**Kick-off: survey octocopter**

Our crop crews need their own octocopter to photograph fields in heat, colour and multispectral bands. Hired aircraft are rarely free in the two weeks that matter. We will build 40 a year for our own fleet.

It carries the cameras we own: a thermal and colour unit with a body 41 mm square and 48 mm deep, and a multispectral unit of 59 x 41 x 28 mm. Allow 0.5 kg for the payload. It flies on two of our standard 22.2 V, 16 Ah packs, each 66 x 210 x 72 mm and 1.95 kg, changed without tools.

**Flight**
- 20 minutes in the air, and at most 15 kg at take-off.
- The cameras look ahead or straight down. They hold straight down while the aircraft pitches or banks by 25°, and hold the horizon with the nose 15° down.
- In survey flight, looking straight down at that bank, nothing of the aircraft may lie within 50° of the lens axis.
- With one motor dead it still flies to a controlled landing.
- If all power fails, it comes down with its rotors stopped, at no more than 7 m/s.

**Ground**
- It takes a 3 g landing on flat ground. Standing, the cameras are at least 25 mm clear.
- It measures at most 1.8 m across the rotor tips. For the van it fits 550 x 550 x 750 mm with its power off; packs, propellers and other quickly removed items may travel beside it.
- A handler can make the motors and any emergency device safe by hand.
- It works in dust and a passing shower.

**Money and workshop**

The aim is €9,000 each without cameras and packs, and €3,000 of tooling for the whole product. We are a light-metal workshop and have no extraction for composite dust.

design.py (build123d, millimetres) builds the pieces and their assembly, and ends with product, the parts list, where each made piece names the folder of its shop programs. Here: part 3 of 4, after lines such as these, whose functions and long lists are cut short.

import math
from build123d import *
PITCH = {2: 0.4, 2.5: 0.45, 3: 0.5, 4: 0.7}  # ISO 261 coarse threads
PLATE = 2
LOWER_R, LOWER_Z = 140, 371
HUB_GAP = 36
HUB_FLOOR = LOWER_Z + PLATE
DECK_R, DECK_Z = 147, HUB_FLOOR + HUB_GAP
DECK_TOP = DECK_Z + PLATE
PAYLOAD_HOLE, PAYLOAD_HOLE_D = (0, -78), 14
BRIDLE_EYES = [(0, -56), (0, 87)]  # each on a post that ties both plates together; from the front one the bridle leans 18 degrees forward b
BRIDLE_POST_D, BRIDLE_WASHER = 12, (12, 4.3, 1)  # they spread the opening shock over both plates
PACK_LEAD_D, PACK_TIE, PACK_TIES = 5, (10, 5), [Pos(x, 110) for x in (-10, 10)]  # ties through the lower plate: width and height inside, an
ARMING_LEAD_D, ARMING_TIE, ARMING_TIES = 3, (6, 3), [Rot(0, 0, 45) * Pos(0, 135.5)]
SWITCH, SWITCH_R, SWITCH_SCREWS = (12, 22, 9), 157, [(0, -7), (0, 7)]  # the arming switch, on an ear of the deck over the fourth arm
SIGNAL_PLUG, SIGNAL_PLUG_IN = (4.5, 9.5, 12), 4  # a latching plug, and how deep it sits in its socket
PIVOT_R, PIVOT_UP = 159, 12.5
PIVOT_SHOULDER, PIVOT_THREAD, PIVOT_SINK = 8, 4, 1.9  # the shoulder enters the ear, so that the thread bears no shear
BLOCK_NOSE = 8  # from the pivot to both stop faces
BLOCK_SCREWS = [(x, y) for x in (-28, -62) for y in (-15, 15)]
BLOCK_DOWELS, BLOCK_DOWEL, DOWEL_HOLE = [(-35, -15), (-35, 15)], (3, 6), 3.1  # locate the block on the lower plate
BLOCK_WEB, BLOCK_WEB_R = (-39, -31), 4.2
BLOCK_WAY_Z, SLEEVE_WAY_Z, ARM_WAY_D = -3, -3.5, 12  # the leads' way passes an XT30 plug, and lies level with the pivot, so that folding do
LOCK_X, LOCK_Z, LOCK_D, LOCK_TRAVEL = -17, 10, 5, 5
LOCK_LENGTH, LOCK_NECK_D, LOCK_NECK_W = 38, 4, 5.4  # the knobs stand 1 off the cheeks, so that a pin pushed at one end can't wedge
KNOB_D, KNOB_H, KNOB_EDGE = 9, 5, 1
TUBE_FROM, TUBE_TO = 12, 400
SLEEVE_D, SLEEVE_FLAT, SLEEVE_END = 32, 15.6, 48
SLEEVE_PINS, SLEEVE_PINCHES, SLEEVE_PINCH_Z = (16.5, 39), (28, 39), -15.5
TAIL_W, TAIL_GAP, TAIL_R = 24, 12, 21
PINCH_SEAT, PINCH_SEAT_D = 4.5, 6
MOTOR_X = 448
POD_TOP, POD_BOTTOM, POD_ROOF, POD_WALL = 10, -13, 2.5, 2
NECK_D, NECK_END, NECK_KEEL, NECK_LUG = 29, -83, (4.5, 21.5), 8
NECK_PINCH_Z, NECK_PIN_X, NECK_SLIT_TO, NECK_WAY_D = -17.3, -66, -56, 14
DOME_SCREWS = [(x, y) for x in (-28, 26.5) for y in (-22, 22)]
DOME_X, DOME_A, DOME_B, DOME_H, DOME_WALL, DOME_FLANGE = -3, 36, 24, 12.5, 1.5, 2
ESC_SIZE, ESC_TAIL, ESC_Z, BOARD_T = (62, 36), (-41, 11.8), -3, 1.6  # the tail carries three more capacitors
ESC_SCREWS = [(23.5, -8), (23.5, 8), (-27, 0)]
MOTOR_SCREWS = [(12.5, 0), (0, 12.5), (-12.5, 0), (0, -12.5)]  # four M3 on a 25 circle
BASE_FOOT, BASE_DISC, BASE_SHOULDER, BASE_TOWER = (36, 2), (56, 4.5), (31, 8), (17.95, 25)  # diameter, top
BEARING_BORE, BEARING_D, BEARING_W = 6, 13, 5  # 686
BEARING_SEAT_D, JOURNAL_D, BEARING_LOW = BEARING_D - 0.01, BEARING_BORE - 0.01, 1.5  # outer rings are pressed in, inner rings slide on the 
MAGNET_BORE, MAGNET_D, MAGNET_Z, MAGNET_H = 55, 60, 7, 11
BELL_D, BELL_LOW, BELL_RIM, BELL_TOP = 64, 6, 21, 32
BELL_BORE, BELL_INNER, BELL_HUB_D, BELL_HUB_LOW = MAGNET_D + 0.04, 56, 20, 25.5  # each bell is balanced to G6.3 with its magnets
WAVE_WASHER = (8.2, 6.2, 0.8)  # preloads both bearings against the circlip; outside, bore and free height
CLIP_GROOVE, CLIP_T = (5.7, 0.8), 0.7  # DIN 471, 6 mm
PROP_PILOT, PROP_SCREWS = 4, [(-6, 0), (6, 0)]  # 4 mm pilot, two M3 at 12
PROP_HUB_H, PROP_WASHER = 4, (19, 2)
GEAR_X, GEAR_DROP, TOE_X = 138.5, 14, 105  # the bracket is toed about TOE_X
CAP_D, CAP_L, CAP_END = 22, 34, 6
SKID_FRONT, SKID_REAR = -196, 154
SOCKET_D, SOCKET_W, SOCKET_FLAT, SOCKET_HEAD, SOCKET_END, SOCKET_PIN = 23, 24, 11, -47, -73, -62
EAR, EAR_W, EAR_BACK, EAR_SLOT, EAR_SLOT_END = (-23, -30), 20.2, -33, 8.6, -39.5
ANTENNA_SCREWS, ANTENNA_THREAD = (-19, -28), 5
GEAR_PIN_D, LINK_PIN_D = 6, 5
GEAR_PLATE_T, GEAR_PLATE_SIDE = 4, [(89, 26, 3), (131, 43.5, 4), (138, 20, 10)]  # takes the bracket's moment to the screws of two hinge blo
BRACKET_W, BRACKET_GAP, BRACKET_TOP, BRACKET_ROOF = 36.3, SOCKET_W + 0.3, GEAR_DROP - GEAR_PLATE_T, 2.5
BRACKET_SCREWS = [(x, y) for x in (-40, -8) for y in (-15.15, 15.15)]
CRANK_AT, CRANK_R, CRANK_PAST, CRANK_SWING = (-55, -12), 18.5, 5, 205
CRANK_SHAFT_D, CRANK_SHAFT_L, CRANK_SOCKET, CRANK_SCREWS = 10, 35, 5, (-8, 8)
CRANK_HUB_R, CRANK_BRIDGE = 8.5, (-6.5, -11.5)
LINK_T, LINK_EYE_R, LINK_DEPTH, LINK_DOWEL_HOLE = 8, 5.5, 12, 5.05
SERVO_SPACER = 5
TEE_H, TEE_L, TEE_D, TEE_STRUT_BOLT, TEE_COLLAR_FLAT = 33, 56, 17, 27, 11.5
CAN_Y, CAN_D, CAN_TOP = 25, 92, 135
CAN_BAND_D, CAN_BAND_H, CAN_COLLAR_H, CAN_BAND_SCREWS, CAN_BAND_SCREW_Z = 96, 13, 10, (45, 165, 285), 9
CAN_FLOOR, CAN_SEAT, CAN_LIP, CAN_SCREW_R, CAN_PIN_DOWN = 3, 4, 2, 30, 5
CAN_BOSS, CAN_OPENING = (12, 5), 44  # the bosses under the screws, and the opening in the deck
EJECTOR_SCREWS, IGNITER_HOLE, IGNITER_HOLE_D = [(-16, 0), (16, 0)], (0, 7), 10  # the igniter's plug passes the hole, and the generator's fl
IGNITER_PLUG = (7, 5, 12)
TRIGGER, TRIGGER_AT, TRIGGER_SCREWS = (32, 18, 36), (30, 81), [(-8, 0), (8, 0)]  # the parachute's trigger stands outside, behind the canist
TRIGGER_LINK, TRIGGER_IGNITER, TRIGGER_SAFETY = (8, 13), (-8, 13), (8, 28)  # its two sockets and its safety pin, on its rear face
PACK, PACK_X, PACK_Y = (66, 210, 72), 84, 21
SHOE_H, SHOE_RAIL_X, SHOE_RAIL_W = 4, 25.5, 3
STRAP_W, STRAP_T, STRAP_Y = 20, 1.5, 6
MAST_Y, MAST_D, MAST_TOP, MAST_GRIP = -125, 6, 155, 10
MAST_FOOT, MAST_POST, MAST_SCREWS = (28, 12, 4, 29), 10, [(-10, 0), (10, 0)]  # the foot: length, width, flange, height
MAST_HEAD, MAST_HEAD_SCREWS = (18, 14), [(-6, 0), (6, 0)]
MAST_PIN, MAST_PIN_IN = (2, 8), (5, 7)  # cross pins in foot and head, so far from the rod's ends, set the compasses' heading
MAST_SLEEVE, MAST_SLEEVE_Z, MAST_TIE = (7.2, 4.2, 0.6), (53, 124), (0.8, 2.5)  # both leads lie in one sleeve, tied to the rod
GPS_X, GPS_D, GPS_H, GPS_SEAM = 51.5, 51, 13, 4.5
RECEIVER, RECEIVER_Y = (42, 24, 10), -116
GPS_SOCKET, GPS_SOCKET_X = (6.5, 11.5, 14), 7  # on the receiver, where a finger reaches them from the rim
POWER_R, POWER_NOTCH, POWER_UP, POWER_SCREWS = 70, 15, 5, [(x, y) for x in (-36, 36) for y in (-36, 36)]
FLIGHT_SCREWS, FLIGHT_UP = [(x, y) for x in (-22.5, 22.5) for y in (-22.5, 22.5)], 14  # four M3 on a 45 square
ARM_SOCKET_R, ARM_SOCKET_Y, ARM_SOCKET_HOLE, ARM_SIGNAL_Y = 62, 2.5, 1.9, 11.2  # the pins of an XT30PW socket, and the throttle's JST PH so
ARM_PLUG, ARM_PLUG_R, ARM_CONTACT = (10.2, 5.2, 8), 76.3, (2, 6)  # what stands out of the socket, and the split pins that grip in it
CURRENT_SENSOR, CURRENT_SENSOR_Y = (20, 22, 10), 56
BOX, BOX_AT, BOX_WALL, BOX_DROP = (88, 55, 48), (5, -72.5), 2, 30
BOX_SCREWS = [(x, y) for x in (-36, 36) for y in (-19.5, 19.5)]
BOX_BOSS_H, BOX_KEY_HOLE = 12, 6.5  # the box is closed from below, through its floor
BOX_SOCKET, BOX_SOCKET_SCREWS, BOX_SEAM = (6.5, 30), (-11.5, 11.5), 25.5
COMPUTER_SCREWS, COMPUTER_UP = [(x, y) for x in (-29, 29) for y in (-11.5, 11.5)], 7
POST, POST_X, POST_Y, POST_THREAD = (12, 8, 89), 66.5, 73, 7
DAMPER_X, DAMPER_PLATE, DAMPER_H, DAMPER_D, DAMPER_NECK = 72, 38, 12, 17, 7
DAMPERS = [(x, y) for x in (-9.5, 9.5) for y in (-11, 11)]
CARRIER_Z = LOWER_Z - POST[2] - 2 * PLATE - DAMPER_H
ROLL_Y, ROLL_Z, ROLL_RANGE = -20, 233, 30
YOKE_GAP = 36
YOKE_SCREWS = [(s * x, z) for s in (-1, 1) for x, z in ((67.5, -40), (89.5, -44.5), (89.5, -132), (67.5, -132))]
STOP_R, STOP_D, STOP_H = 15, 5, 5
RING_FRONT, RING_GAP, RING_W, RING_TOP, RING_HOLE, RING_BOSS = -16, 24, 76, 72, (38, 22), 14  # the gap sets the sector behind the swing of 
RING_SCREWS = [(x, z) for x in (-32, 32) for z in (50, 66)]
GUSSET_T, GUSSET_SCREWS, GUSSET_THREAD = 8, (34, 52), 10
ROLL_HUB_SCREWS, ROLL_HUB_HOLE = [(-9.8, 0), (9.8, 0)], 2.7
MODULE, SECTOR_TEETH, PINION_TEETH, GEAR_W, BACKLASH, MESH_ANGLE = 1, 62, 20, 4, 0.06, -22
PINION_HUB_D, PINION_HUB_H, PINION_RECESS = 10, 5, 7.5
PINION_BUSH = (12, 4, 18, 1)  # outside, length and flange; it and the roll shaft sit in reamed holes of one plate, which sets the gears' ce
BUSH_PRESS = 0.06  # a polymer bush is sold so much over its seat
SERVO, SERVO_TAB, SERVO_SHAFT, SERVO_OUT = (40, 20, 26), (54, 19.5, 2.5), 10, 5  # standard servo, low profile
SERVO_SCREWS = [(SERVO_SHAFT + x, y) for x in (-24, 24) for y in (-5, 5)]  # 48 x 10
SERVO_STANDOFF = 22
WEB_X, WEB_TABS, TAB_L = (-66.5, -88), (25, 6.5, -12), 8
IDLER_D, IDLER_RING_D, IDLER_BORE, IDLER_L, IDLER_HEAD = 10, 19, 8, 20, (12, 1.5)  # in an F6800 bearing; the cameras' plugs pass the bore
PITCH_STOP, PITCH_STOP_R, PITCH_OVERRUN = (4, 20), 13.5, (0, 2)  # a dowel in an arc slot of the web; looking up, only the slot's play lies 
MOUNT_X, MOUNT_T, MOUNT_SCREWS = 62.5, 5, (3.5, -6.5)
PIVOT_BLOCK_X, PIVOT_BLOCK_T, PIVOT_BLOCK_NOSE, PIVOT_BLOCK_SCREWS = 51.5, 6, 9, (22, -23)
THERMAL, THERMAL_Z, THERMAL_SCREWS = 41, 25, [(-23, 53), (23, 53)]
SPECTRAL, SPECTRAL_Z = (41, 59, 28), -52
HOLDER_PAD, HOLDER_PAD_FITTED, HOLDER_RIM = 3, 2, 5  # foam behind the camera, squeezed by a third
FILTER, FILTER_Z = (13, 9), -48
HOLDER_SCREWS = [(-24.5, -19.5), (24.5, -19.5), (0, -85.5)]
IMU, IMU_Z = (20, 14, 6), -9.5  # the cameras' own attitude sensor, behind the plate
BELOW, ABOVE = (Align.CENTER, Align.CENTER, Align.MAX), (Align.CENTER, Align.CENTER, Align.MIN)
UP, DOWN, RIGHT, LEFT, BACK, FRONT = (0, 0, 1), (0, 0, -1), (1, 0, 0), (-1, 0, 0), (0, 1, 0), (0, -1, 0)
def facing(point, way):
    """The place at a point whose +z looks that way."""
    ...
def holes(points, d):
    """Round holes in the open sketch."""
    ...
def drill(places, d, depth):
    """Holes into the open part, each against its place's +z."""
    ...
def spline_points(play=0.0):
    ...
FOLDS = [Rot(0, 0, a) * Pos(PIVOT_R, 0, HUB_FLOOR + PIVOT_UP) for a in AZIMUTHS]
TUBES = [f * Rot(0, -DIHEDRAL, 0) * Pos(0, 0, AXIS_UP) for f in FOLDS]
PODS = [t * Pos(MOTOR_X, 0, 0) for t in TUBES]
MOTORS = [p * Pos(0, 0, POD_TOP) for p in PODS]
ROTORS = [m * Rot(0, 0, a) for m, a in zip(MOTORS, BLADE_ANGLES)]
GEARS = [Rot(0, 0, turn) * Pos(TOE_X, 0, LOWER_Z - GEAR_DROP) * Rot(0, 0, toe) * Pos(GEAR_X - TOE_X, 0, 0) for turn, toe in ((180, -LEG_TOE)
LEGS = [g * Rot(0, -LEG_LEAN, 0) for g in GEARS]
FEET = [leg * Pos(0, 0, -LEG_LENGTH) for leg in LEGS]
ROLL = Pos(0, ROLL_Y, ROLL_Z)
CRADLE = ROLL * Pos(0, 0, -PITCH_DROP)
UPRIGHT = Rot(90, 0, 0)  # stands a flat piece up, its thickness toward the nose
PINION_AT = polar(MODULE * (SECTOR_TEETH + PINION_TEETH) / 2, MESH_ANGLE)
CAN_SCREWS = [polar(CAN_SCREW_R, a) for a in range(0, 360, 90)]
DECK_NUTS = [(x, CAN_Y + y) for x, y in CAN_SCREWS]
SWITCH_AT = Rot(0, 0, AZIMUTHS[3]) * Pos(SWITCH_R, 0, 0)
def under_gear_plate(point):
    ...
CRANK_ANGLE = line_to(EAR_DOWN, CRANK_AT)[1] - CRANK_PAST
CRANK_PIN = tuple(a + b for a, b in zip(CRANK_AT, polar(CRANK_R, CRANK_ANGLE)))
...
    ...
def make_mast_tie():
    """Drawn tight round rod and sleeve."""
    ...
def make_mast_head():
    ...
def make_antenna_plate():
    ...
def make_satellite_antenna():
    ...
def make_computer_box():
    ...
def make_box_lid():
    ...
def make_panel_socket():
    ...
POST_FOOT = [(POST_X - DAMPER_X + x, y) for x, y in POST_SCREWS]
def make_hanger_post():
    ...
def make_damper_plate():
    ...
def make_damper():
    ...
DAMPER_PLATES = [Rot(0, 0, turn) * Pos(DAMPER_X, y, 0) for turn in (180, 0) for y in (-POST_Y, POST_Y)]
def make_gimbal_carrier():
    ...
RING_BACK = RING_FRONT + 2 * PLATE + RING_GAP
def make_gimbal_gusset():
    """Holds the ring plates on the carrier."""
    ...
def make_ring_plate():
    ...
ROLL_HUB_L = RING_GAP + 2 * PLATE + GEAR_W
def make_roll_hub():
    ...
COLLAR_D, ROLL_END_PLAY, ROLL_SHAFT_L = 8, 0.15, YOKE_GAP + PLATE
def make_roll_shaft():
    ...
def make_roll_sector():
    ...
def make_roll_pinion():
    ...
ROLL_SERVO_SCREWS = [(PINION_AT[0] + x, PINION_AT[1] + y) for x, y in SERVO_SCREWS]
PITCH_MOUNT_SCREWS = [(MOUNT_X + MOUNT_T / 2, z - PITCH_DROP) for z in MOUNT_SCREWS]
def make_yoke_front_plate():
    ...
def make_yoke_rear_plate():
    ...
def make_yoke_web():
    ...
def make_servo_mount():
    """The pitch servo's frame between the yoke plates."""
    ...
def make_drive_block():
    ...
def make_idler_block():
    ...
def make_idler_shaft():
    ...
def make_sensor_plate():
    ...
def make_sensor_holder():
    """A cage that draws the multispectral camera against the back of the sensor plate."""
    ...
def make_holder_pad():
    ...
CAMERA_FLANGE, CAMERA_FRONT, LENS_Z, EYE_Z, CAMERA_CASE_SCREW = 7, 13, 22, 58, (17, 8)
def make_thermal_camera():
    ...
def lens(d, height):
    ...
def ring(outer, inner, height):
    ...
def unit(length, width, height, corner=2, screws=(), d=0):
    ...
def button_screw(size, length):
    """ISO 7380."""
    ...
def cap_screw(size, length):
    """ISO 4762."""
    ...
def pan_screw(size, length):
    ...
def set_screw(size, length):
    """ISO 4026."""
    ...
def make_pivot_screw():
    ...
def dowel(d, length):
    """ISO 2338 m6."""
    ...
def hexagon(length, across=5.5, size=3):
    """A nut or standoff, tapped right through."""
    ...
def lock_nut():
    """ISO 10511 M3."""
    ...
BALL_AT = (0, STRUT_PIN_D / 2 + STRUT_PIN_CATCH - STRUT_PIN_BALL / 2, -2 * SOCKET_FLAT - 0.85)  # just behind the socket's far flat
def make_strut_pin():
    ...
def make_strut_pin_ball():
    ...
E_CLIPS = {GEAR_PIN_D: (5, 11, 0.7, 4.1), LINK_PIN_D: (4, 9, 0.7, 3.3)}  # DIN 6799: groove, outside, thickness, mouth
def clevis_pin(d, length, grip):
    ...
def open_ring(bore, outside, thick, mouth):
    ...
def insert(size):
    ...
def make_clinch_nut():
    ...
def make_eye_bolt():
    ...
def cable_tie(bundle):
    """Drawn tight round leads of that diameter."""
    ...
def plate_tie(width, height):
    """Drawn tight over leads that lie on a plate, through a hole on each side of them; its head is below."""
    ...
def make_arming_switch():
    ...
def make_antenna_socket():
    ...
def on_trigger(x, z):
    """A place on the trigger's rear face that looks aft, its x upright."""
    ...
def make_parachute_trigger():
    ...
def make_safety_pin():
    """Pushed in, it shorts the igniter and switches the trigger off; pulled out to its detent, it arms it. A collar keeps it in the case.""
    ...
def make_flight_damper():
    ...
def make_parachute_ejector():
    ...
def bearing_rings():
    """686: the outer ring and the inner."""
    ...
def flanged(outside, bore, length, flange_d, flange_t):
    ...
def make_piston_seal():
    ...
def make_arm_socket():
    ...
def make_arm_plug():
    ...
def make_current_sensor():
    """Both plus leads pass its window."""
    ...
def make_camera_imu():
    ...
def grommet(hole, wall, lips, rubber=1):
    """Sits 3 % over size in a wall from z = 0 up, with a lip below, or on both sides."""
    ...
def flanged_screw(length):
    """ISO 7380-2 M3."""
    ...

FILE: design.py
def make_servo_case():
    length, width, height = SERVO
    tab_length, tab_z, tab_t = SERVO_TAB
    with BuildPart() as part:
        with BuildSketch():
            with Locations((SERVO_SHAFT, 0)):
                RectangleRounded(length, width, 1.5)
        extrude(amount=height)
        with BuildSketch(Plane.XY.offset(tab_z)):
            with Locations((SERVO_SHAFT, 0)):
                RectangleRounded(tab_length, width - 2, 1.5)
            holes(SERVO_SCREWS, 3.6)
        extrude(amount=tab_t)
        drill([Pos(0, 0, height)], 8.1, 4)
    return part.part


def make_servo_output():
    with BuildPart() as part:
        Cylinder(4, 4, align=BELOW)
        Cylinder(4, 1.5, align=ABOVE)
        with BuildSketch():
            Polygon(*spline_points(), align=None)
        extrude(amount=SERVO_OUT)
        drill([Pos(0, 0, SERVO_OUT)], 3, 7)
    return part.part


def make_flight_controller():
    with BuildPart() as part:
        add(unit(51, 51, BOARD_T, 3, FLIGHT_SCREWS, 3.2))
        Box(36, 44, 9, align=ABOVE)
    return part.part


def make_computer():
    with BuildPart() as part:
        add(unit(65, 30, BOARD_T, 3, COMPUTER_SCREWS, 2.7))
        Box(44, 24, 7, align=ABOVE)
    return part.part


if __name__ == "__main__":

    def on(frames, *places):
        """Each place in each frame, frame by frame."""
        return [frame * place for frame in frames for place in places]

    def spots(points, z, way=UP):
        return [facing((x, y, z), way) for x, y in points]

    def upright(points, y, way=FRONT):
        return [facing((x, y, z), way) for x, z in points]

    def across(x, y, z):
        """A place on each side, looking outward."""
        return [facing((x, -y, z), FRONT), facing((x, y, z), BACK)]

    def along_x(x, z=0, spin=0):
        """Its +z runs along x, and its x along y."""
        return Plane.YZ.offset(x).location * Pos(0, z, 0) * Rot(0, 0, spin)

    HERE = Pos(0, 0, 0)
    CAN, MAST, BOX_FRAME = Pos(0, CAN_Y, DECK_TOP), Pos(0, MAST_Y, DECK_TOP), Pos(*BOX_AT, LOWER_Z - BOX_DROP - PLATE - BOX[2])
    PACKS = [Pos(s * PACK_X, 0, DECK_TOP) for s in (-1, 1)]
    POWER_Z = HUB_FLOOR + POWER_UP
    FLIGHT_Z = POWER_Z + BOARD_T + FLIGHT_UP
    HALF = YOKE_GAP / 2
    SENSOR_FRONT = -HALF - PLATE
    CRANKS = on(GEARS, Pos(CRANK_AT[0], 0, CRANK_AT[1]) * Rot(0, -CRANK_ANGLE, 0))
    REARS = (-1, 1)  # which cheek of each bracket looks aft, and carries the servo
    CHEEKS = [g * Plane((CRANK_AT[0], s * BRACKET_W / 2, CRANK_AT[1]), x_dir=RIGHT, z_dir=(0, -s, 0)).location for g, s in zip(GEARS, REARS)]
    LEG_SERVOS = on(CHEEKS, Pos(0, 0, -SERVO_SPACER - SERVO_TAB[1] - SERVO_TAB[2]))
    CRANK_SHAFTS = [c * Plane((0, 0, 0), x_dir=RIGHT, z_dir=(0, -s, 0)).location for c, s in zip(CRANKS, REARS)]
    BLOCK_FEET = on(FOLDS, *spots(BLOCK_SCREWS, -PIVOT_UP - PLATE, DOWN))
    SKIDS = [FEET[0] * Rot(0, 0, 180), FEET[1]]
    EARS = on(LEGS, Pos(EAR[0], 0, EAR[1]))
    ROLL_SERVO = ROLL * Plane((PINION_AT[0], -HALF + SERVO_STANDOFF - SERVO_TAB[1], PINION_AT[1]), x_dir=RIGHT, z_dir=BACK).location
    PITCH_SERVO = CRADLE * Plane((MOUNT_X + SERVO_TAB[1], 0, 0), x_dir=UP, z_dir=LEFT).location
    ROLL_OUTPUT = ROLL_SERVO * Pos(0, 0, SERVO[2]) * Rot(0, 0, 180 - MESH_ANGLE + 180 / PINION_TEETH)
    ROLL_HUB = ROLL * Pos(0, RING_FRONT, 0) * Rot(-90, 0, 0)
    IDLER_BEARING = CRADLE * along_x(WEB_X[0] - PLATE / 2 - 1)
    BLOCK_FACE = PIVOT_BLOCK_X - PIVOT_BLOCK_T / 2
    PINS = ((GEARS, BRACKET_W), (EARS, EAR_W))
    pins, clips = ([on(frames, facing((0, y(grip), 0), FRONT)) for frames, grip in PINS] for y in (lambda grip: -grip / 2, lambda grip: grip / 2 + 0.1 + 0.05))
    PLUG_Z = POWER_Z + BOARD_T + ARM_PLUG[1] / 2 - HUB_FLOOR - PIVOT_UP
    GIMBAL_PLUG, SPARE_PLUG, MAST_PLUG = facing((-10, -44, 315), BACK), facing((46, -80, 346.5), RIGHT), facing((-26, MAST_Y - 22, DECK_TOP + MAST_TOP - 4), RIGHT)
    TRIGGER_FRAME, SEATED = Pos(*TRIGGER_AT, DECK_TOP), Pos(0, 0, -SIGNAL_PLUG_IN)
    GPS_SOCKETS = [Plane((s * GPS_SOCKET_X, RECEIVER_Y + 4, HUB_FLOOR + RECEIVER[2] + GPS_SOCKET[0] / 2), x_dir=UP, z_dir=FRONT).location for s in (-1, 1)]
    STRUT_PINS = on(LEGS, along_x(SOCKET_FLAT, SOCKET_PIN))

    AT = {
        "Lower plate": [Pos(0, 0, LOWER_Z)],
        "Deck": [Pos(0, 0, DECK_Z)],
        "Hinge block": FOLDS,
        "Block dowel": on(FOLDS, *spots(BLOCK_DOWELS, -PIVOT_UP - PLATE)),
        "Block screw, thread lock": [p for p in BLOCK_FEET if not under_gear_plate(tuple(p.position))],
        "Gear plate screw, thread lock": [p * Pos(0, 0, GEAR_PLATE_T) for p in BLOCK_FEET if under_gear_plate(tuple(p.position))],
        "Deck screw, thread lock": on(FOLDS, *spots(BLOCK_SCREWS, HUB_GAP - PIVOT_UP + PLATE)),
        "Notch trim": [Pos(0, 0, DECK_Z)],
        "Plate grommet": [Pos(*PAYLOAD_HOLE, z) for z in (LOWER_Z, LOWER_Z - BOX_DROP - PLATE)],
        "Block grommet": on(FOLDS, facing((BLOCK_WEB[0], 0, BLOCK_WAY_Z), RIGHT)),
        "Arm lead tie": on(FOLDS, facing((BLOCK_WEB[0] - 1, 0, BLOCK_WAY_Z), LEFT)),
        "Pack lead tie": on(PACK_TIES, Pos(0, 0, HUB_FLOOR)),
        "Arming lead tie": on(ARMING_TIES, Pos(0, 0, HUB_FLOOR)),
        "Arm plug": on(FOLDS, along_x(ARM_PLUG_R - PIVOT_R, PLUG_Z)),
        "Arm socket": on(FOLDS, along_x(ARM_SOCKET_R - PIVOT_R, PLUG_Z)),
        "Sleeve grommet": on(TUBES, facing((TUBE_FROM, 0, SLEEVE_WAY_Z), LEFT)),
        "Pod grommet": on(MOTORS, Pos(*PHASE_HOLE, -POD_ROOF)),
        "Lock pin": on(FOLDS, facing((LOCK_X, 0, LOCK_Z), BACK)),
        "Lock knob": on(FOLDS, *across(LOCK_X, LOCK_LENGTH / 2, LOCK_Z)),
        "Lock spring": on(FOLDS, facing((SPRING_SEAT, 0, LOCK_Z), RIGHT)),
        "Pivot screw, thread lock": on(FOLDS, *across(0, TAIL_W / 2 - PIVOT_SINK, 0)),
        "Arm sleeve": TUBES,
        "Arm tube": TUBES,
        "Tube screw, thread lock": on(TUBES, *(p for x in SLEEVE_PINS for p in across(x, SLEEVE_FLAT, 0))),
        "Pinch screw, thread lock": on(TUBES, *upright([(x, SLEEVE_PINCH_Z) for x in SLEEVE_PINCHES] + [(MOTOR_X + NECK_END + NECK_LUG / 2, NECK_PINCH_Z)], -PINCH_SEAT)),
        "Pod pin, thread lock": on(PODS, *across(NECK_PIN_X, NECK_D / 2, 0)),
        "Motor pod": PODS,
        "Pod dome": on(PODS, Pos(0, 0, POD_BOTTOM)),

        "Dome screw, thread lock": on(PODS, *spots(DOME_SCREWS, POD_BOTTOM - DOME_FLANGE, DOWN)),
        "Speed controller": on(PODS, Pos(0, 0, ESC_Z) * Rot(180, 0, 0)),
        "Controller screw, thread lock": on(PODS, *spots(ESC_SCREWS, ESC_Z - BOARD_T, DOWN)),
        "Motor screw, thread lock": on(MOTORS, *spots(MOTOR_SCREWS, -POD_ROOF, DOWN)),
        "Motor base": MOTORS,
        "Motor stator": on(MOTORS, Pos(0, 0, BASE_SHOULDER[1])),
        "Stator winding": on(MOTORS, Pos(0, 0, BASE_SHOULDER[1])),
        "Motor bearing outer ring": on(MOTORS, Pos(0, 0, BEARING_LOW), Pos(0, 0, BASE_TOWER[1] - BEARING_W)),
        "Motor bearing inner ring": on(MOTORS, Pos(0, 0, BEARING_LOW), Pos(0, 0, BASE_TOWER[1] - BEARING_W)),
        "Motor wave washer": on(ROTORS, Pos(0, 0, (BASE_TOWER[1] + BELL_HUB_LOW - WAVE_WASHER[2]) / 2)),
        "Motor circlip": on(ROTORS, Pos(0, 0, BEARING_LOW - CLIP_T)),
        "Motor shaft": ROTORS,
        "Motor bell": ROTORS,
        "Magnet rotor": on(ROTORS, Pos(0, 0, MAGNET_Z)),
        "Propeller CW": on(ROTORS[::2], Pos(0, 0, BELL_TOP)),
        "Propeller CCW": on(ROTORS[1::2], Pos(0, 0, BELL_TOP)),
        "Propeller washer": on(ROTORS, Pos(0, 0, BELL_TOP + PROP_HUB_H)),
        "Propeller screw, thread lock": on(ROTORS, *spots(PROP_SCREWS, BELL_TOP + PROP_HUB_H + PROP_WASHER[1])),
        "Gear plate": [Pos(0, 0, LOWER_Z) * Rot(0, 180, 0), Pos(0, 0, LOWER_Z - GEAR_PLATE_T)],
        "Leg bracket": GEARS,
        "Bracket screw, thread lock": on(GEARS, *spots(BRACKET_SCREWS, GEAR_DROP + PLATE)),
        "Leg pin": pins[0],
        "Leg pin clip": on(clips[0], Pos(0, 0, -E_CLIPS[GEAR_PIN_D][2])),
        "Link pin": pins[1],
        "Link pin clip": on(clips[1], Pos(0, 0, -E_CLIPS[LINK_PIN_D][2])),
        "Leg crank": CRANKS,
        "Crank shaft": CRANK_SHAFTS,
        "Crank screw, thread lock": on(CRANKS, *spots([(0, y) for y in CRANK_SCREWS], CRANK_HUB_R)),
        "Crank pin": on(CRANKS, facing((CRANK_R, -SOCKET_W / 2, 0), BACK)),
        "Leg link": on(GEARS, Pos(CRANK_PIN[0], LINK_T / 2, CRANK_PIN[1]) * Rot(0, -LINK_ANGLE, 0) * UPRIGHT),
        "Leg servo": LEG_SERVOS,
        "Leg servo output": on(CRANK_SHAFTS, Pos(0, 0, SERVO[2] - SERVO_TAB[1] - SERVO_TAB[2] - SERVO_SPACER - BRACKET_W / 2)),
        "Leg servo spacer": on(CHEEKS, *spots(SERVO_SCREWS, 0, DOWN)),
        "Leg servo screw, thread lock": on(LEG_SERVOS, *spots(SERVO_SCREWS, SERVO_TAB[1], DOWN)),
        "Leg socket": LEGS,
        "Leg strut": LEGS,
        "Radio antenna": on(LEGS, Pos(0, 0, SOCKET_HEAD)),
        "Radio antenna screw, thread lock": on(LEGS, *spots([(x, 0) for x in ANTENNA_SCREWS], SOCKET_HEAD - 1, DOWN)),
        "Strut pin": STRUT_PINS,
        "Strut pin ball": on(STRUT_PINS, Pos(*BALL_AT)),
        "Strut bolt": on(FEET, facing((TEE_COLLAR_FLAT, 0, TEE_STRUT_BOLT), RIGHT)),
        "Leg nut": on(FEET, facing((-TEE_COLLAR_FLAT, 0, TEE_STRUT_BOLT), LEFT)),
        "Skid tee": FEET,
        "Skid": SKIDS,
        "Skid cap": on(SKIDS, facing((0, SKID_FRONT - CAP_END, 0), FRONT), facing((0, SKID_REAR + CAP_END, 0), BACK)),
        "Board spacer": spots(POWER_SCREWS, HUB_FLOOR),
        "Power board": [Pos(0, 0, POWER_Z)],
        "Board screw": spots(POWER_SCREWS, POWER_Z + BOARD_T),
        "Board nut": spots(POWER_SCREWS, LOWER_Z, DOWN),
        "Current sensor": [Pos(0, CURRENT_SENSOR_Y, POWER_Z + BOARD_T)],
        "Flight damper": spots(FLIGHT_SCREWS, POWER_Z + BOARD_T),
        "Flight damper screw, thread lock": spots(FLIGHT_SCREWS, POWER_Z, DOWN),
        "Flight controller": [Pos(0, 0, FLIGHT_Z)],
        "Flight controller screw, thread lock": spots(FLIGHT_SCREWS, FLIGHT_Z + BOARD_T),
        "Control receiver": [Pos(0, RECEIVER_Y, HUB_FLOOR)],
        "Antenna socket": GPS_SOCKETS,
        "Antenna plug": on(GPS_SOCKETS, Pos(0, 0, GPS_SOCKET[2]) * SEATED),
        "Arming switch": [SWITCH_AT * Pos(0, 0, DECK_TOP)],
        "Switch screw, thread lock": on([SWITCH_AT], *spots(SWITCH_SCREWS, DECK_Z, DOWN)),
        "Arming plug": [SWITCH_AT * Pos(0, 0, DECK_TOP + SWITCH[2]) * SEATED],
        "Canister base": [CAN],
        "Deck nut": spots(DECK_NUTS, DECK_Z, DOWN),
        "Canister screw, thread lock": on([CAN], *spots(CAN_SCREWS, CAN_BOSS[1])),
        "Bridle post": spots(BRIDLE_EYES, HUB_FLOOR),
        "Bridle doubler": [Pos(x, y, z - PLATE) for (x, y), z in zip(BRIDLE_EYES + BRIDLE_EYES[1:], (DECK_Z, DECK_Z, LOWER_Z))],
        "Front doubler": [Pos(*BRIDLE_EYES[0], LOWER_Z - PLATE)],
        "Bridle post washer": spots(BRIDLE_EYES, LOWER_Z - PLATE, DOWN),
        "Bridle post screw, thread lock": spots(BRIDLE_EYES, LOWER_Z - PLATE - BRIDLE_WASHER[2], DOWN),
        "Bridle eye bolt, thread lock": spots(BRIDLE_EYES, DECK_TOP),
        "Parachute ejector": [CAN * Pos(0, 0, CAN_FLOOR)],
        "Ejector screw, thread lock": on([CAN], *spots(EJECTOR_SCREWS, 0, DOWN)),
        "Parachute trigger": [TRIGGER_FRAME],
        "Trigger safety pin": [TRIGGER_FRAME * on_trigger(*TRIGGER_SAFETY)],
        "Trigger screw, thread lock": on([TRIGGER_FRAME], *spots(TRIGGER_SCREWS, -PLATE, DOWN)),
        "Trigger plug": [TRIGGER_FRAME * on_trigger(*TRIGGER_LINK) * SEATED],
        "Igniter plug": [TRIGGER_FRAME * on_trigger(*TRIGGER_IGNITER) * SEATED],
        "Canister tube": [CAN * Pos(0, 0, CAN_SEAT)],
        "Band screw": on([CAN], *round_can(CAN_BAND_SCREWS, CAN_BAND_D / 2, CAN_BAND_SCREW_Z)),
        "Canister collar": [CAN * Pos(0, 0, CAN_TOP)],
        "Canister piston": [CAN * Pos(0, 0, PISTON_Z)],
        "Piston seal": [CAN * Pos(0, 0, PISTON_Z + sum(PISTON_GROOVE[1:]) / 2)],
        "Parachute": [CAN * Pos(0, 0, PISTON_Z + PISTON_FLOOR)],
        "Canister lid": [CAN * Pos(0, 0, CAN_TOP)],
        "Lid insert": on([CAN], *round_can(CAN_PINS, LID_R, CAN_TOP - CAN_PIN_DOWN)),
        "Shear screw": on([CAN], *round_can(CAN_PINS, CAN_BAND_D / 2, CAN_TOP - CAN_PIN_DOWN)),
        "Pack shoe": on(PACKS, Pos(0, PACK_Y, 0)),
        "Battery pack": on(PACKS, Pos(0, PACK_Y, SHOE_H)),
        "Pack strap": on(PACKS, Pos(0, STRAP_Y, -PLATE)),
        "Pack plug": [Pos(x, PACK_Y + PACK[1] / 2 + 8, DECK_TOP + z) for x, z in ((-64, 28), (64, 46))],
        "Mast foot": [MAST],
        "Mast screw": on([MAST], *spots(MAST_SCREWS, MAST_FOOT[2])),
        "Mast nut": on([MAST], *spots(MAST_SCREWS, -PLATE, DOWN)),
        "Mast rod": [MAST * Pos(0, 0, MAST_FROM)],
        "Mast head": [MAST * Pos(0, 0, MAST_TOP)],
        "Mast pin": on([MAST], *(along_x(-MAST_PIN[1] / 2, z) for z in MAST_PINS)),
        "Mast sleeve": [MAST * Pos(0, 0, MAST_SLEEVE_Z[0])],
        "Mast tie": on([MAST], Pos(0, 0, MAST_SLEEVE_Z[0] + 1), Pos(0, 0, MAST_SLEEVE_Z[1] - 1 - MAST_TIE[1])),
        "Mast lead plug": [MAST_PLUG],
        "Antenna plate": [MAST * Pos(0, 0, MAST_TOP)],
        "Antenna plate screw, thread lock": on([MAST], *spots(MAST_HEAD_SCREWS, MAST_TOP + PLATE)),
        "Satellite antenna": on([MAST], *(Pos(s * GPS_X, 0, MAST_TOP + PLATE) for s in (-1, 1))),
        "Computer box": [BOX_FRAME],
        "Box closing screw, thread lock": on([BOX_FRAME], *spots(BOX_SCREWS, BOX[2] - BOX_BOSS_H, DOWN)),
        "Box lid": [BOX_FRAME * Pos(0, 0, BOX[2])],
        "Box standoff": on([BOX_FRAME], *spots(BOX_SCREWS, BOX[2] + PLATE)),
        "Box screw, thread lock": on([Pos(*BOX_AT)], *spots(BOX_SCREWS, HUB_FLOOR)),
        "Payload computer": [BOX_FRAME * Pos(0, 0, COMPUTER_UP)],
        "Computer screw": on([BOX_FRAME], *spots(COMPUTER_SCREWS, COMPUTER_UP + BOARD_T)),
        "Gimbal controller": [BOX_FRAME * Pos(14, BOX[1] / 2 - BOX_WALL, 26) * UPRIGHT],
        "Data socket": [BOX_FRAME * Pos(BOX_SOCKET[0], BOX_WALL - BOX[1] / 2, BOX_SOCKET[1]) * UPRIGHT],
        "Socket screw, thread lock": on([BOX_FRAME], *upright([(BOX_SOCKET[0] + x, BOX_SOCKET[1]) for x in BOX_SOCKET_SCREWS], -BOX[1] / 2)),
        "Video transmitter": [BOX_FRAME * along_x(-BOX[0] / 2 - 10, BOX[2] / 2)],
        "Gimbal plug": [GIMBAL_PLUG],
        "Spare plug": [SPARE_PLUG],
        "Hanger post": on(DAMPER_PLATES, Pos(POST_X - DAMPER_X, 0, LOWER_Z - POST[2])),
        "Post screw, thread lock": on(DAMPER_PLATES, *spots(POST_FOOT, HUB_FLOOR), *spots(POST_FOOT, LOWER_Z - POST[2] - PLATE, DOWN)),
        "Damper plate": on(DAMPER_PLATES, Pos(0, 0, LOWER_Z - POST[2] - PLATE)),
        "Gimbal damper": on(DAMPER_PLATES, *spots(DAMPERS, CARRIER_Z + PLATE)),
        "Gimbal carrier": [Pos(0, 0, CARRIER_Z)],
        "Gimbal gusset": [ROLL * Pos(x, 0, 0) for x, _ in RING_SCREWS[::2]],
        "Gusset screw, thread lock": spots([(x, ROLL_Y + y) for x, _ in RING_SCREWS[::2] for y in GUSSET_SCREWS], CARRIER_Z, DOWN),
        "Ring plate": [ROLL * Pos(0, y, 0) * UPRIGHT for y in (RING_FRONT + PLATE, RING_BACK)],
        "Ring spacer": on([ROLL], *upright(RING_SCREWS, RING_BACK - PLATE)),
        "Ring screw, thread lock": on([ROLL], *upright(RING_SCREWS, RING_FRONT)),
        "Roll hub": [ROLL_HUB],
        "Hub screw, thread lock": on([ROLL], *upright(ROLL_HUB_SCREWS, RING_FRONT)),
        "Sector screw, thread lock": on([ROLL], *upright(ROLL_HUB_SCREWS, RING_BACK + GEAR_W, BACK)),
        "Roll sector": [ROLL * Pos(0, RING_BACK + GEAR_W, 0) * UPRIGHT * Rot(0, 0, MESH_ANGLE)],
        "Roll bearing outer ring": on([ROLL_HUB], HERE, Pos(0, 0, ROLL_HUB_L - BEARING_W)),
        "Roll bearing inner ring": on([ROLL_HUB], HERE, Pos(0, 0, ROLL_HUB_L - BEARING_W)),
        "Roll shaft": [ROLL * facing((0, -HALF, 0), BACK)],
        "Roll spacer": [ROLL * facing((0, HALF, 0), FRONT)],
        "Roll shaft screw, thread lock": on([ROLL], *across(0, HALF + PLATE, 0)),
        "Yoke front plate": [ROLL * Pos(0, -HALF, 0) * UPRIGHT],
        "Yoke rear plate": [ROLL * Pos(0, HALF + PLATE, 0) * UPRIGHT],
        "Yoke standoff": on([ROLL], *upright(YOKE_SCREWS, HALF)),
        "Yoke front screw, thread lock": on([ROLL], *upright(YOKE_SCREWS + PITCH_MOUNT_SCREWS + ROLL_SERVO_SCREWS + [(0, -STOP_R)], -HALF - PLATE)),
        "Yoke rear screw, thread lock": on([ROLL], *upright(YOKE_SCREWS + PITCH_MOUNT_SCREWS, HALF + PLATE, BACK)),
        "Roll stop": on([ROLL], *upright([(0, -STOP_R)], -HALF, BACK)),
        "Servo standoff": on([ROLL], *upright(ROLL_SERVO_SCREWS, -HALF, BACK)),
        "Servo screw, thread lock": on([ROLL_SERVO, PITCH_SERVO], *spots(SERVO_SCREWS, SERVO_TAB[1] + SERVO_TAB[2])),
        "Gimbal servo": [ROLL_SERVO, PITCH_SERVO],
        "Servo output": [ROLL_OUTPUT, PITCH_SERVO * Pos(0, 0, SERVO[2]) * Rot(0, 0, 90)],
        "Roll pinion": [ROLL_OUTPUT * Pos(0, 0, 1.5)],
        "Pinion bush": on([ROLL], *upright([PINION_AT], HALF - PINION_BUSH[3], BACK)),
        "Pinion screw, thread lock": [ROLL_OUTPUT * Pos(0, 0, 1.5 + GEAR_W)],
        "Spline screw, thread lock": [CRADLE * facing((BLOCK_FACE, 0, 0), LEFT)],
        "Servo mount": [PITCH_SERVO * Pos(0, 0, SERVO_TAB[1] - MOUNT_T)],
        "Yoke web": [CRADLE * along_x(x - PLATE / 2) for x in WEB_X],
        "Idler bearing outer ring": [IDLER_BEARING],
        "Idler bearing inner ring": [IDLER_BEARING],
        "Idler shaft": [IDLER_BEARING],
        "Pitch stop": [CRADLE * along_x(-BLOCK_FACE - PITCH_STOP[1]) * Pos(-PITCH_STOP_R, 0, 0)],
        "Idler block": [CRADLE * along_x(-BLOCK_FACE - PIVOT_BLOCK_T)],
        "Idler set screw, thread lock": [CRADLE * facing((-PIVOT_BLOCK_X, IDLER_D / 2 + 4, 0), BACK)],
        "Drive block": [CRADLE * along_x(BLOCK_FACE)],
        "Sensor plate": [CRADLE * Pos(0, -HALF, 0) * UPRIGHT],
        "Sensor plate screw, thread lock": on([CRADLE], *upright([(s * PIVOT_BLOCK_X, z) for s in (-1, 1) for z in PIVOT_BLOCK_SCREWS], SENSOR_FRONT)),
        "Thermal camera": [CRADLE * Pos(0, SENSOR_FRONT, 0) * UPRIGHT],
        "Thermal lens ring": on([CRADLE], *upright([(0, LENS_Z)], SENSOR_FRONT - CAMERA_FRONT - 2)),
        "Thermal lens": on([CRADLE], *upright([(0, LENS_Z)], SENSOR_FRONT - CAMERA_FRONT - 2)),
        "Colour lens": on([CRADLE], *upright([(0, EYE_Z)], SENSOR_FRONT - CAMERA_FLANGE - 1)),
        "Camera case screw": on([CRADLE], *upright([CAMERA_CASE_SCREW], SENSOR_FRONT - CAMERA_FRONT)),
        "Camera screw": on([CRADLE], *upright(THERMAL_SCREWS, SENSOR_FRONT - CAMERA_FLANGE)),
        "Camera nut": on([CRADLE], *upright(THERMAL_SCREWS, -HALF, BACK)),
        "Multispectral camera": [CRADLE * Pos(0, -HALF + SPECTRAL[2], SPECTRAL_Z) * UPRIGHT],
        "Multispectral filter": [CRADLE * Pos(0, -HALF, FILTER_Z) * UPRIGHT],
        "Sensor holder": [CRADLE * Pos(0, -HALF, 0) * UPRIGHT],
        "Holder pad": [CRADLE * Pos(0, -HALF + SPECTRAL[2] + HOLDER_PAD_FITTED, SPECTRAL_Z) * UPRIGHT],
        "Holder insert": on([CRADLE], *upright(HOLDER_SCREWS, -HALF)),
        "Holder screw, thread lock": on([CRADLE], *upright(HOLDER_SCREWS, SENSOR_FRONT)),
        "Camera IMU": [CRADLE * Pos(0, -HALF + IMU[2], IMU_Z) * UPRIGHT],
        "IMU screw, thread lock": on([CRADLE], *upright([(0, IMU_Z)], SENSOR_FRONT)),
    }

    def placed(name, piece):
        return [place * piece for place in AT[name]]

    m3x6, m3x8, m3x12, m25x6, nut = button_screw(3, 6), button_screw(3, 8), button_screw(3, 12), button_screw(2.5, 6), lock_nut()
    outer_ring, inner_ring = bearing_rings()
    servo, servo_output, spacer, signal_plug = make_servo_case(), make_servo_output(), ring(6, PIN_HOLE, SERVO_SPACER), unit(*SIGNAL_PLUG, 0.5)

    assembly = Compound(children=[
        *placed("Lower plate", make_lower_plate()),  # Lower plate
        *placed("Deck", make_deck()),  # Deck
        *placed("Hinge block", make_hinge_block()),  # Hinge block
        *placed("Block dowel", dowel(*BLOCK_DOWEL)),  # Block dowel
        *placed("Block screw, thread lock", m3x8),  # Block screw, thread lock
        *placed("Gear plate screw, thread lock", m3x12),  # Gear plate screw, thread lock
        *placed("Deck screw, thread lock", m3x8),  # Deck screw, thread lock
        *placed("Notch trim", make_notch_trim()),  # Notch trim
        *placed("Plate grommet", grommet(PAYLOAD_HOLE_D, PLATE, 2)),  # Plate grommet
        *placed("Block grommet", grommet(ARM_WAY_D, BLOCK_WEB[1] - BLOCK_WEB[0], 1, 1.5)),  # Block grommet
        *placed("Arm lead tie", cable_tie(8.2)),  # Arm lead tie
        *placed("Pack lead tie", plate_tie(*PACK_TIE)),  # Pack lead tie
        *placed("Arming lead tie", plate_tie(*ARMING_TIE)),  # Arming lead tie
        *placed("Arm plug", make_arm_plug()),  # Arm plug
        *placed("Arm socket", make_arm_socket()),  # Arm socket
        *placed("Sleeve grommet", grommet(ARM_WAY_D, TUBE_FROM - BLOCK_NOSE, 1)),  # Sleeve grommet
        *placed("Pod grommet", grommet(ROOF_HOLE_D, POD_ROOF, 1)),  # Pod grommet
        *placed("Lock pin", make_lock_pin()),  # Lock pin
        *placed("Lock knob", make_lock_knob()),  # Lock knob
        *placed("Lock spring", make_lock_spring()),  # Lock spring
        *placed("Pivot screw, thread lock", make_pivot_screw()),  # Pivot screw, thread lock
        *placed("Arm sleeve", make_arm_sleeve()),  # Arm sleeve
        *placed("Arm tube", make_arm_tube()),  # Arm tube
        *placed("Tube screw, thread lock", button_screw(3, 4)),  # Tube screw, thread lock
        *placed("Pinch screw, thread lock", cap_screw(3, 10)),  # Pinch screw, thread lock
        *placed("Pod pin, thread lock", set_screw(2, 3)),  # Pod pin, thread lock
        *placed("Motor pod", make_motor_pod()),  # Motor pod
        *placed("Pod dome", make_pod_dome()),  # Pod dome
        *placed("Dome screw, thread lock", m25x6),  # Dome screw, thread lock
        *placed("Speed controller", make_speed_controller()),  # Speed controller
        *placed("Controller screw, thread lock", m25x6),  # Controller screw, thread lock
        *placed("Motor screw, thread lock", cap_screw(3, 8)),  # Motor screw, thread lock
        *placed("Motor base", make_motor_base()),  # Motor base
        *placed("Motor stator", make_stator_core()),  # Motor stator
        *placed("Stator winding", make_stator_winding()),  # Stator winding
        *placed("Motor bearing outer ring", outer_ring),  # Motor bearing outer ring
        *placed("Motor bearing inner ring", inner_ring),  # Motor bearing inner ring
        *placed("Motor wave washer", ring(*WAVE_WASHER)),  # Motor wave washer
        *placed("Motor circlip", open_ring(CLIP_GROOVE[0], 8.2, CLIP_T, 1.2)),  # Motor circlip
        *placed("Motor shaft", make_motor_shaft()),  # Motor shaft
        *placed("Motor bell", make_motor_bell()),  # Motor bell
        *placed("Magnet rotor", make_magnet_ring()),  # Magnet rotor
        *placed("Propeller CW", make_propeller(-1)),  # Propeller CW
        *placed("Propeller CCW", make_propeller(1)),  # Propeller CCW
        *placed("Propeller washer", make_propeller_washer()),  # Propeller washer
        *placed("Propeller screw, thread lock", cap_screw(3, 12)),  # Propeller screw, thread lock
        *placed("Leg bracket", make_leg_bracket()),  # Leg bracket
        *placed("Gear plate", make_gear_plate()),  # Gear plate
        *placed("Bracket screw, thread lock", m3x12),  # Bracket screw, thread lock
        *placed("Leg pin", clevis_pin(GEAR_PIN_D, 40, BRACKET_W)),  # Leg pin
        *placed("Leg pin clip", open_ring(*E_CLIPS[GEAR_PIN_D])),  # Leg pin clip
        *placed("Link pin", clevis_pin(LINK_PIN_D, 24, EAR_W)),  # Link pin
        *placed("Link pin clip", open_ring(*E_CLIPS[LINK_PIN_D])),  # Link pin clip
        *placed("Leg crank", make_leg_crank()),  # Leg crank
        *placed("Crank shaft", make_crank_shaft()),  # Crank shaft
        *placed("Crank screw, thread lock", m3x12),  # Crank screw, thread lock
        *placed("Crank pin", dowel(LINK_PIN_D, SOCKET_W)),  # Crank pin
        *placed("Leg link", make_leg_link()),  # Leg link
        *placed("Leg servo", servo),  # Leg servo
        *placed("Leg servo output", servo_output),  # Leg servo output
        *placed("Leg servo spacer", spacer),  # Leg servo spacer
        *placed("Leg servo screw, thread lock", m3x12),  # Leg servo screw, thread lock
        *placed("Leg socket", make_leg_socket()),  # Leg socket
        *placed("Leg strut", make_leg_strut()),  # Leg strut
        *placed("Radio antenna", make_radio_antenna()),  # Radio antenna
        *placed("Radio antenna screw, thread lock", button_screw(2.5, 5)),  # Radio antenna screw, thread lock
        *placed("Strut pin", make_strut_pin()),  # Strut pin
        *placed("Strut pin ball", make_strut_pin_ball()),  # Strut pin ball
        *placed("Strut bolt", cap_screw(3, 28)),  # Strut bolt
        *placed("Leg nut", nut),  # Leg nut
        *placed("Skid tee", make_skid_tee()),  # Skid tee
        *placed("Skid", make_skid()),  # Skid
        *placed("Skid cap", make_skid_cap()),  # Skid cap
        *placed("Board spacer", ring(6, PIN_HOLE, POWER_UP)),  # Board spacer
        *placed("Power board", make_power_board()),  # Power board
        *placed("Board screw", button_screw(3, 14)),  # Board screw
        *placed("Board nut", nut),  # Board nut
        *placed("Current sensor", make_current_sensor()),  # Current sensor
        *placed("Flight damper", make_flight_damper()),  # Flight damper
        *placed("Flight damper screw, thread lock", m3x6),  # Flight damper screw, thread lock
        *placed("Flight controller", make_flight_controller()),  # Flight controller
        *placed("Flight controller screw, thread lock", m3x6),  # Flight controller screw, thread lock
        *placed("Control receiver", unit(*RECEIVER)),  # Control receiver
        *placed("Antenna socket", make_antenna_socket()),  # Antenna socket
        *placed("Antenna plug", signal_plug),  # Antenna plug
        *placed("Arming switch", make_arming_switch()),  # Arming switch
        *placed("Switch screw, thread lock", m25x6),  # Switch screw, thread lock
        *placed("Arming plug", signal_plug),  # Arming plug
        *placed("Canister base", make_canister_base()),  # Canister base
        *placed("Deck nut", make_clinch_nut()),  # Deck nut
        *placed("Canister screw, thread lock", button_screw(4, 10)),  # Canister screw, thread lock
        *placed("Bridle doubler", make_bridle_doubler()),  # Bridle doubler
        *placed("Front doubler", make_front_doubler()),  # Front doubler
        *placed("Bridle post", ring(BRIDLE_POST_D, 4, HUB_GAP - PLATE)),  # Bridle post
        *placed("Bridle post washer", ring(*BRIDLE_WASHER)),  # Bridle post washer
        *placed("Bridle post screw, thread lock", button_screw(4, 12)),  # Bridle post screw, thread lock
        *placed("Bridle eye bolt, thread lock", make_eye_bolt()),  # Bridle eye bolt, thread lock
        *placed("Parachute ejector", make_parachute_ejector()),  # Parachute ejector
        *placed("Ejector screw, thread lock", m3x8),  # Ejector screw, thread lock
        *placed("Parachute trigger", make_parachute_trigger()),  # Parachute trigger
        *placed("Trigger safety pin", make_safety_pin()),  # Trigger safety pin
        *placed("Trigger screw, thread lock", m3x8),  # Trigger screw, thread lock
        *placed("Trigger plug", signal_plug),  # Trigger plug
        *placed("Igniter plug", unit(*IGNITER_PLUG, 0.5)),  # Igniter plug
        *placed("Canister tube", make_canister_tube()),  # Canister tube
        *placed("Band screw", pan_screw(2.2, 9.5)),  # Band screw
        *placed("Canister collar", make_canister_collar()),  # Canister collar
        *placed("Canister piston", make_canister_piston()),  # Canister piston
        *placed("Piston seal", make_piston_seal()),  # Piston seal
        *placed("Parachute", ring(CAN_BORE - 10, 0, CAN_TOP - PISTON_Z - PISTON_FLOOR)),  # Parachute
        *placed("Canister lid", make_canister_lid()),  # Canister lid
        *placed("Lid insert", insert(2)),  # Lid insert
        *placed("Shear screw", pan_screw(2, 8)),  # Shear screw
        *placed("Pack shoe", make_pack_shoe()),  # Pack shoe
        *placed("Battery pack", make_pack()),  # Battery pack
        *placed("Pack strap", make_pack_strap()),  # Pack strap
        *placed("Pack plug", unit(21, 10, 42, 3)),  # Pack plug
        *placed("Mast foot", make_mast_foot()),  # Mast foot
        *placed("Mast screw", cap_screw(3, 12)),  # Mast screw
        *placed("Mast nut", nut),  # Mast nut
        *placed("Mast rod", make_mast_rod()),  # Mast rod
        *placed("Mast head", make_mast_head()),  # Mast head
        *placed("Mast pin", dowel(*MAST_PIN)),  # Mast pin
        *placed("Mast sleeve", make_mast_sleeve()),  # Mast sleeve

        *placed("Mast tie", make_mast_tie()),  # Mast tie
        *placed("Mast lead plug", unit(5, 5, 9, 0.8)),  # Mast lead plug
        *placed("Antenna plate", make_antenna_plate()),  # Antenna plate
        *placed("Antenna plate screw, thread lock", m25x6),  # Antenna plate screw, thread lock
        *placed("Satellite antenna", make_satellite_antenna()),  # Satellite antenna
        *placed("Computer box", make_computer_box()),  # Computer box
        *placed("Box closing screw, thread lock", cap_screw(3, 20)),  # Box closing screw, thread lock
        *placed("Box lid", make_box_lid()),  # Box lid
        *placed("Box standoff", hexagon(BOX_DROP)),  # Box standoff
        *placed("Box screw, thread lock", m3x8),  # Box screw, thread lock
        *placed("Payload computer", make_computer()),  # Payload computer
        *placed("Computer screw", pan_screw(2.2, 6.5)),  # Computer screw
        *placed("Gimbal controller", unit(32, 18, 8)),  # Gimbal controller
        *placed("Data socket", make_panel_socket()),  # Data socket
        *placed("Socket screw, thread lock", m25x6),  # Socket screw, thread lock
        *placed("Video transmitter", unit(38, BOX[2], 10)),  # Video transmitter
        *placed("Gimbal plug", ring(9, 0, 14)),  # Gimbal plug
        *placed("Spare plug", unit(6.5, 6.5, 13, 0.8)),  # Spare plug
        *placed("Hanger post", make_hanger_post()),  # Hanger post
        *placed("Post screw, thread lock", m3x8),  # Post screw, thread lock
        *placed("Damper plate", make_damper_plate()),  # Damper plate
        *placed("Gimbal damper", make_damper()),  # Gimbal damper
        *placed("Gimbal carrier", make_gimbal_carrier()),  # Gimbal carrier
        *placed("Gimbal gusset", make_gimbal_gusset()),  # Gimbal gusset
        *placed("Gusset screw, thread lock", m3x8),  # Gusset screw, thread lock
        *placed("Ring plate", make_ring_plate()),  # Ring plate
        *placed("Ring spacer", ring(6, PIN_HOLE, RING_GAP)),  # Ring spacer
        *placed("Ring screw, thread lock", cap_screw(3, 35)),  # Ring screw, thread lock
        *placed("Roll hub", make_roll_hub()),  # Roll hub
        *placed("Hub screw, thread lock", button_screw(2.5, 8)),  # Hub screw, thread lock
        *placed("Sector screw, thread lock", button_screw(2.5, 12)),  # Sector screw, thread lock
        *placed("Roll sector", make_roll_sector()),  # Roll sector
        *placed("Roll bearing outer ring", outer_ring),  # Roll bearing outer ring
        *placed("Roll bearing inner ring", inner_ring),  # Roll bearing inner ring
        *placed("Roll shaft", make_roll_shaft()),  # Roll shaft
        *placed("Roll spacer", ring(COLLAR_D, BEARING_BORE + 0.1, HALF - RING_FRONT - ROLL_HUB_L)),  # Roll spacer
        *placed("Roll shaft screw, thread lock", button_screw(4, 8)),  # Roll shaft screw, thread lock
        *placed("Yoke front plate", make_yoke_front_plate()),  # Yoke front plate
        *placed("Yoke rear plate", make_yoke_rear_plate()),  # Yoke rear plate
        *placed("Yoke standoff", hexagon(YOKE_GAP, 5)),  # Yoke standoff
        *placed("Yoke front screw, thread lock", m3x6),  # Yoke front screw, thread lock
        *placed("Yoke rear screw, thread lock", m3x6),  # Yoke rear screw, thread lock
        *placed("Roll stop", ring(STOP_D, 3, STOP_H)),  # Roll stop
        *placed("Servo standoff", hexagon(SERVO_STANDOFF, 5)),  # Servo standoff
        *placed("Servo screw, thread lock", m3x6),  # Servo screw, thread lock
        *placed("Gimbal servo", servo),  # Gimbal servo
        *placed("Servo output", servo_output),  # Servo output
        *placed("Roll pinion", make_roll_pinion()),  # Roll pinion
        *placed("Pinion bush", flanged(PINION_BUSH[0] + BUSH_PRESS, PINION_HUB_D, *PINION_BUSH[1:])),  # Pinion bush
        *placed("Pinion screw, thread lock", flanged_screw(6)),  # Pinion screw, thread lock
        *placed("Spline screw, thread lock", flanged_screw(8)),  # Spline screw, thread lock
        *placed("Servo mount", make_servo_mount()),  # Servo mount
        *placed("Yoke web", make_yoke_web()),  # Yoke web
        *placed("Idler bearing outer ring", flanged(IDLER_RING_D, 13, BEARING_W, IDLER_RING_D + 2, 1)),  # Idler bearing outer ring
        *placed("Idler bearing inner ring", ring(12.9, IDLER_D, BEARING_W)),  # Idler bearing inner ring
        *placed("Idler shaft", make_idler_shaft()),  # Idler shaft
        *placed("Pitch stop", dowel(*PITCH_STOP)),  # Pitch stop
        *placed("Idler block", make_idler_block()),  # Idler block
        *placed("Idler set screw, thread lock", set_screw(3, 4)),  # Idler set screw, thread lock
        *placed("Drive block", make_drive_block()),  # Drive block
        *placed("Sensor plate", make_sensor_plate()),  # Sensor plate
        *placed("Sensor plate screw, thread lock", m3x8),  # Sensor plate screw, thread lock
        *placed("Thermal camera", make_thermal_camera()),  # Thermal camera
        *placed("Thermal lens ring", ring(27, 22, 6)),  # Thermal lens ring
        *placed("Thermal lens", lens(22, 4)),  # Thermal lens
        *placed("Colour lens", lens(12, 2)),  # Colour lens
        *placed("Camera case screw", ring(3, 0, 0.8)),  # Camera case screw
        *placed("Camera screw", button_screw(3, 14)),  # Camera screw
        *placed("Camera nut", nut),  # Camera nut
        *placed("Multispectral camera", unit(*SPECTRAL)),  # Multispectral camera
        *placed("Multispectral filter", unit(*FILTER, 3.5, 1.5)),  # Multispectral filter
        *placed("Sensor holder", make_sensor_holder()),  # Sensor holder
        *placed("Holder pad", make_holder_pad()),  # Holder pad
        *placed("Holder insert", insert(3)),  # Holder insert
        *placed("Holder screw, thread lock", m3x6),  # Holder screw, thread lock
        *placed("Camera IMU", make_camera_imu()),  # Camera IMU
        *placed("IMU screw, thread lock", pan_screw(2, 5)),  # IMU screw, thread lock
    ])

    def copy(piece, n=0):
        return f"{piece}-{n + 1}"

    def share(piece, k=0, of=1):
        """The numbers of the copies that belong to arm or leg k."""
        each = len(AT[piece]) // of
        return range(k * each, (k + 1) * each)

    def copies(pieces, k=0, of=1):
        return [copy(piece, n) for piece in pieces for n in share(piece, k, of)]

    def point(frame, x=0, y=0, z=0):
        return [round(v, 3) for v in (frame * Pos(x, y, z)).position]

    def way(frame, direction=UP):
        return [round(v, 6) for v in (frame * Pos(*direction)).position - frame.position]

    def made(name, material, finish, **more):
        return {name: {"folder": name.lower().replace(" ", "_"), "material": material, "finish": finish, **more}}

    def bought(what, names, **more):
        return {name: {"bought": what, **more} for name in names}

    def thread(size, start, end, male=False):
        return {"male": male, "d": size, "pitch": PITCH[size], "from": list(start), "to": list(end)}

    def tapped(*spans):
        return [thread(3, (0, 0, a), (0, 0, b)) for a, b in spans]

    ALUMINIUM, CARBON, BLACK, STEEL = "aluminium 6061-T6", "#38383c anodised", "#1c1c1f anodised", "stainless steel"
    SERVO_NAME = "brushless servo actuator 40x20 low profile, 18 to 26 V, 0.4 N m rated, 1.2 N m stall, 270 degrees, with magnetic encoder"
    MOTOR_NAME = "frameless brushless outrunner motor 54x9, 24 slots, 28 poles, 320 rpm/V, 22.2 V 500 W"
    CAMERA_NAME = "thermal and colour camera 12 V 3 W"
    TRIGGER_NAME = "parachute trigger with its own sensors, release radio with guarded stop key, cell and charger, status lamp and captive safety pin, 5 V 1 W"
    STRUT_PIN_NAME = "self-locking ball lock pin 5 x 22 with push button"
    SPECTRAL_NAME = "multispectral camera 59x41x28, 12 V 4 W"

    pieces = {}
    for name in ("Lower plate", "Deck", "Bridle doubler", "Front doubler", "Arm tube", "Leg strut", "Skid", "Antenna plate", "Box lid", "Damper plate", "Gimbal carrier", "Ring plate",
                 "Yoke front plate", "Yoke rear plate", "Yoke web", "Sensor plate"):
        pieces |= made(name, ALUMINIUM, CARBON)
    for name in ("Hinge block", "Arm sleeve", "Motor pod", "Motor bell", "Gear plate", "Leg bracket", "Leg crank", "Leg link", "Leg socket", "Canister tube", "Mast foot", "Mast head", "Hanger post",
                 "Gimbal gusset", "Roll hub", "Servo mount", "Idler block", "Drive block", "Roll sector"):
        pieces |= made(name, ALUMINIUM, BLACK)
    pieces |= made("Mast rod", "aluminium 7075-T6", CARBON)
    for name in ("Motor base", "Propeller washer"):
        pieces |= made(name, ALUMINIUM, "aluminium")
    for name in ("Motor shaft", "Crank shaft", "Roll shaft", "Idler shaft", "Roll pinion"):
        pieces |= made(name, "stainless steel 303", STEEL)
    for name in ("Skid tee", "Canister base", "Canister collar", "Canister piston", "Canister lid", "Pack shoe", "Computer box", "Sensor holder"):
        pieces |= made(name, "PA12", "#202023 plastic")
    for name in ("Speed controller", "Power board"):
        pieces |= made(name, "FR4", "green plastic")  # with a protective coating once soldered
    stud = (LOCK_LENGTH / 2 + 1.5, LOCK_LENGTH / 2 + KNOB_H)
    pieces |= made("Lock pin", "stainless steel 420", STEEL, threads=[thread(3, (0, 0, s * stud[0]), (0, 0, s * stud[1]), True) for s in (-1, 1)])
    pieces |= made("Lock knob", ALUMINIUM, "#b5141e anodised", threads=tapped((0, KNOB_H)))  # screwed on with thread lock
    pieces |= made("Lock spring", "stainless steel 304", STEEL)
    pieces |= made("Pod dome", "PA12", "#55525e plastic")
    pieces |= made("Holder pad", "foam", "black rubber")
    for what, names in {
        "ISO7380 M3x4": ["Tube screw, thread lock"],
        "ISO7380 M3x6": ["Flight damper screw, thread lock", "Flight controller screw, thread lock", "Yoke front screw, thread lock", "Yoke rear screw, thread lock",
                         "Servo screw, thread lock", "Holder screw, thread lock"],
        "ISO7380 M3x8": ["Block screw, thread lock", "Deck screw, thread lock", "Post screw, thread lock", "Box screw, thread lock", "Gusset screw, thread lock", "Sensor plate screw, thread lock",
                         "Ejector screw, thread lock", "Trigger screw, thread lock"],
        "ISO7380 M3x12": ["Gear plate screw, thread lock", "Bracket screw, thread lock", "Crank screw, thread lock", "Leg servo screw, thread lock"],
        "ISO7380 M3x14": ["Board screw", "Camera screw"],
        "ISO7380 M2.5x5": ["Radio antenna screw, thread lock"],
        "ISO7380 M2.5x6": ["Dome screw, thread lock", "Controller screw, thread lock", "Antenna plate screw, thread lock", "Socket screw, thread lock", "Switch screw, thread lock"],
        "ISO7380 M2.5x8": ["Hub screw, thread lock"],
        "ISO7380 M2.5x12": ["Sector screw, thread lock"],
        "ISO7380 M4x8": ["Roll shaft screw, thread lock"],
        "ISO7380 M4x10": ["Canister screw, thread lock"],
        "ISO7380 M4x12": ["Bridle post screw, thread lock"],
        "ISO4762 M3x8": ["Motor screw, thread lock"],
        "ISO4762 M3x10": ["Pinch screw, thread lock"],
        "ISO4762 M3x12": ["Propeller screw, thread lock", "Mast screw"],
        "ISO4762 M3x20": ["Box closing screw, thread lock"],
        "ISO4762 M3x28": ["Strut bolt"],
        "ISO4762 M3x35": ["Ring screw, thread lock"],
        "ISO4026 M2x3": ["Pod pin, thread lock"],
        "ISO4026 M3x4": ["Idler set screw, thread lock"],
        "ISO10511 M3": ["Leg nut", "Board nut", "Mast nut", "Camera nut"],
        "ISO2338 2x8": ["Mast pin"],
        "ISO2338 3x6": ["Block dowel"],
        "ISO2338 4x20": ["Pitch stop"],
        "ISO2338 5x24": ["Crank pin"],
        "TAPPING 2.2x6.5": ["Computer screw"],
    }.items():
        pieces |= bought(what, names, finish=STEEL, material="stainless steel 304")
    pieces |= {
        **bought("BEARING 686", ["Motor bearing outer ring", "Motor bearing inner ring", "Roll bearing outer ring", "Roll bearing inner ring"], finish=STEEL),
        **bought("DIN6799 5", ["Leg pin clip"], finish=STEEL, material="stainless spring steel 301", flexible=True),
        **bought("DIN6799 4", ["Link pin clip"], finish=STEEL, material="stainless spring steel 301", flexible=True),
        **bought("INSERT M3x4", ["Holder insert"]),
        **bought("INSERT M2x4", ["Lid insert"]),
        **bought("CLINCH M4", ["Deck nut"], finish=STEEL, material="stainless steel 304"),
        **bought("TAPPING 2.2x9.5", ["Band screw"], finish="blackened steel", material="stainless steel 304"),
        **bought("ORING 84x3", ["Piston seal"], finish="black rubber", material="rubber NBR"),
        **bought("round standoff M4 x 34, 12 across", ["Bridle post"], finish=BLACK, material=ALUMINIUM, threads=[thread(4, (0, 0, 0), (0, 0, HUB_GAP - PLATE))]),
        **bought("large washer ISO 7093 4.3 x 12 x 1", ["Bridle post washer"], finish=STEEL, material="stainless steel 304"),
        **bought(STRUT_PIN_NAME, ["Strut pin", "Strut pin ball"], finish="blackened steel", material="stainless steel 420"),
        **bought("rubber edge trim for 2 mm sheet", ["Notch trim"], finish="black rubber", material="rubber EPDM"),
        **bought("pan head screw M2 x 5", ["IMU screw, thread lock"], finish=STEEL, material="stainless steel 304", threads=[thread(2, (0, 0, 0), (0, 0, -5), True)]),
        **bought("braided cable sleeve 6 mm", ["Mast sleeve"], finish="#26262b plastic", material="fabric", grams=1.5),
        **bought("eye bolt M4 x 10", ["Bridle eye bolt, thread lock"], finish="blackened steel", material="stainless steel 316", threads=[thread(4, (0, 0, 0), (0, 0, -10), True)]),
        **bought("cable tie 2.5 x 100", ["Arm lead tie", "Pack lead tie", "Arming lead tie", "Mast tie"], finish="black plastic", material="PA6", flexible=True),
        **bought("shoulder screw 5 x 8, M4 x 4", ["Pivot screw, thread lock"], finish=STEEL, material="stainless steel 304", threads=[thread(4, (0, 0, 0), (0, 0, -PIVOT_THREAD), True)]),
        **bought("flanged button screw M3 x 6", ["Pinion screw, thread lock"], finish=STEEL, material="stainless steel 304", threads=[thread(3, (0, 0, 0), (0, 0, -6), True)]),
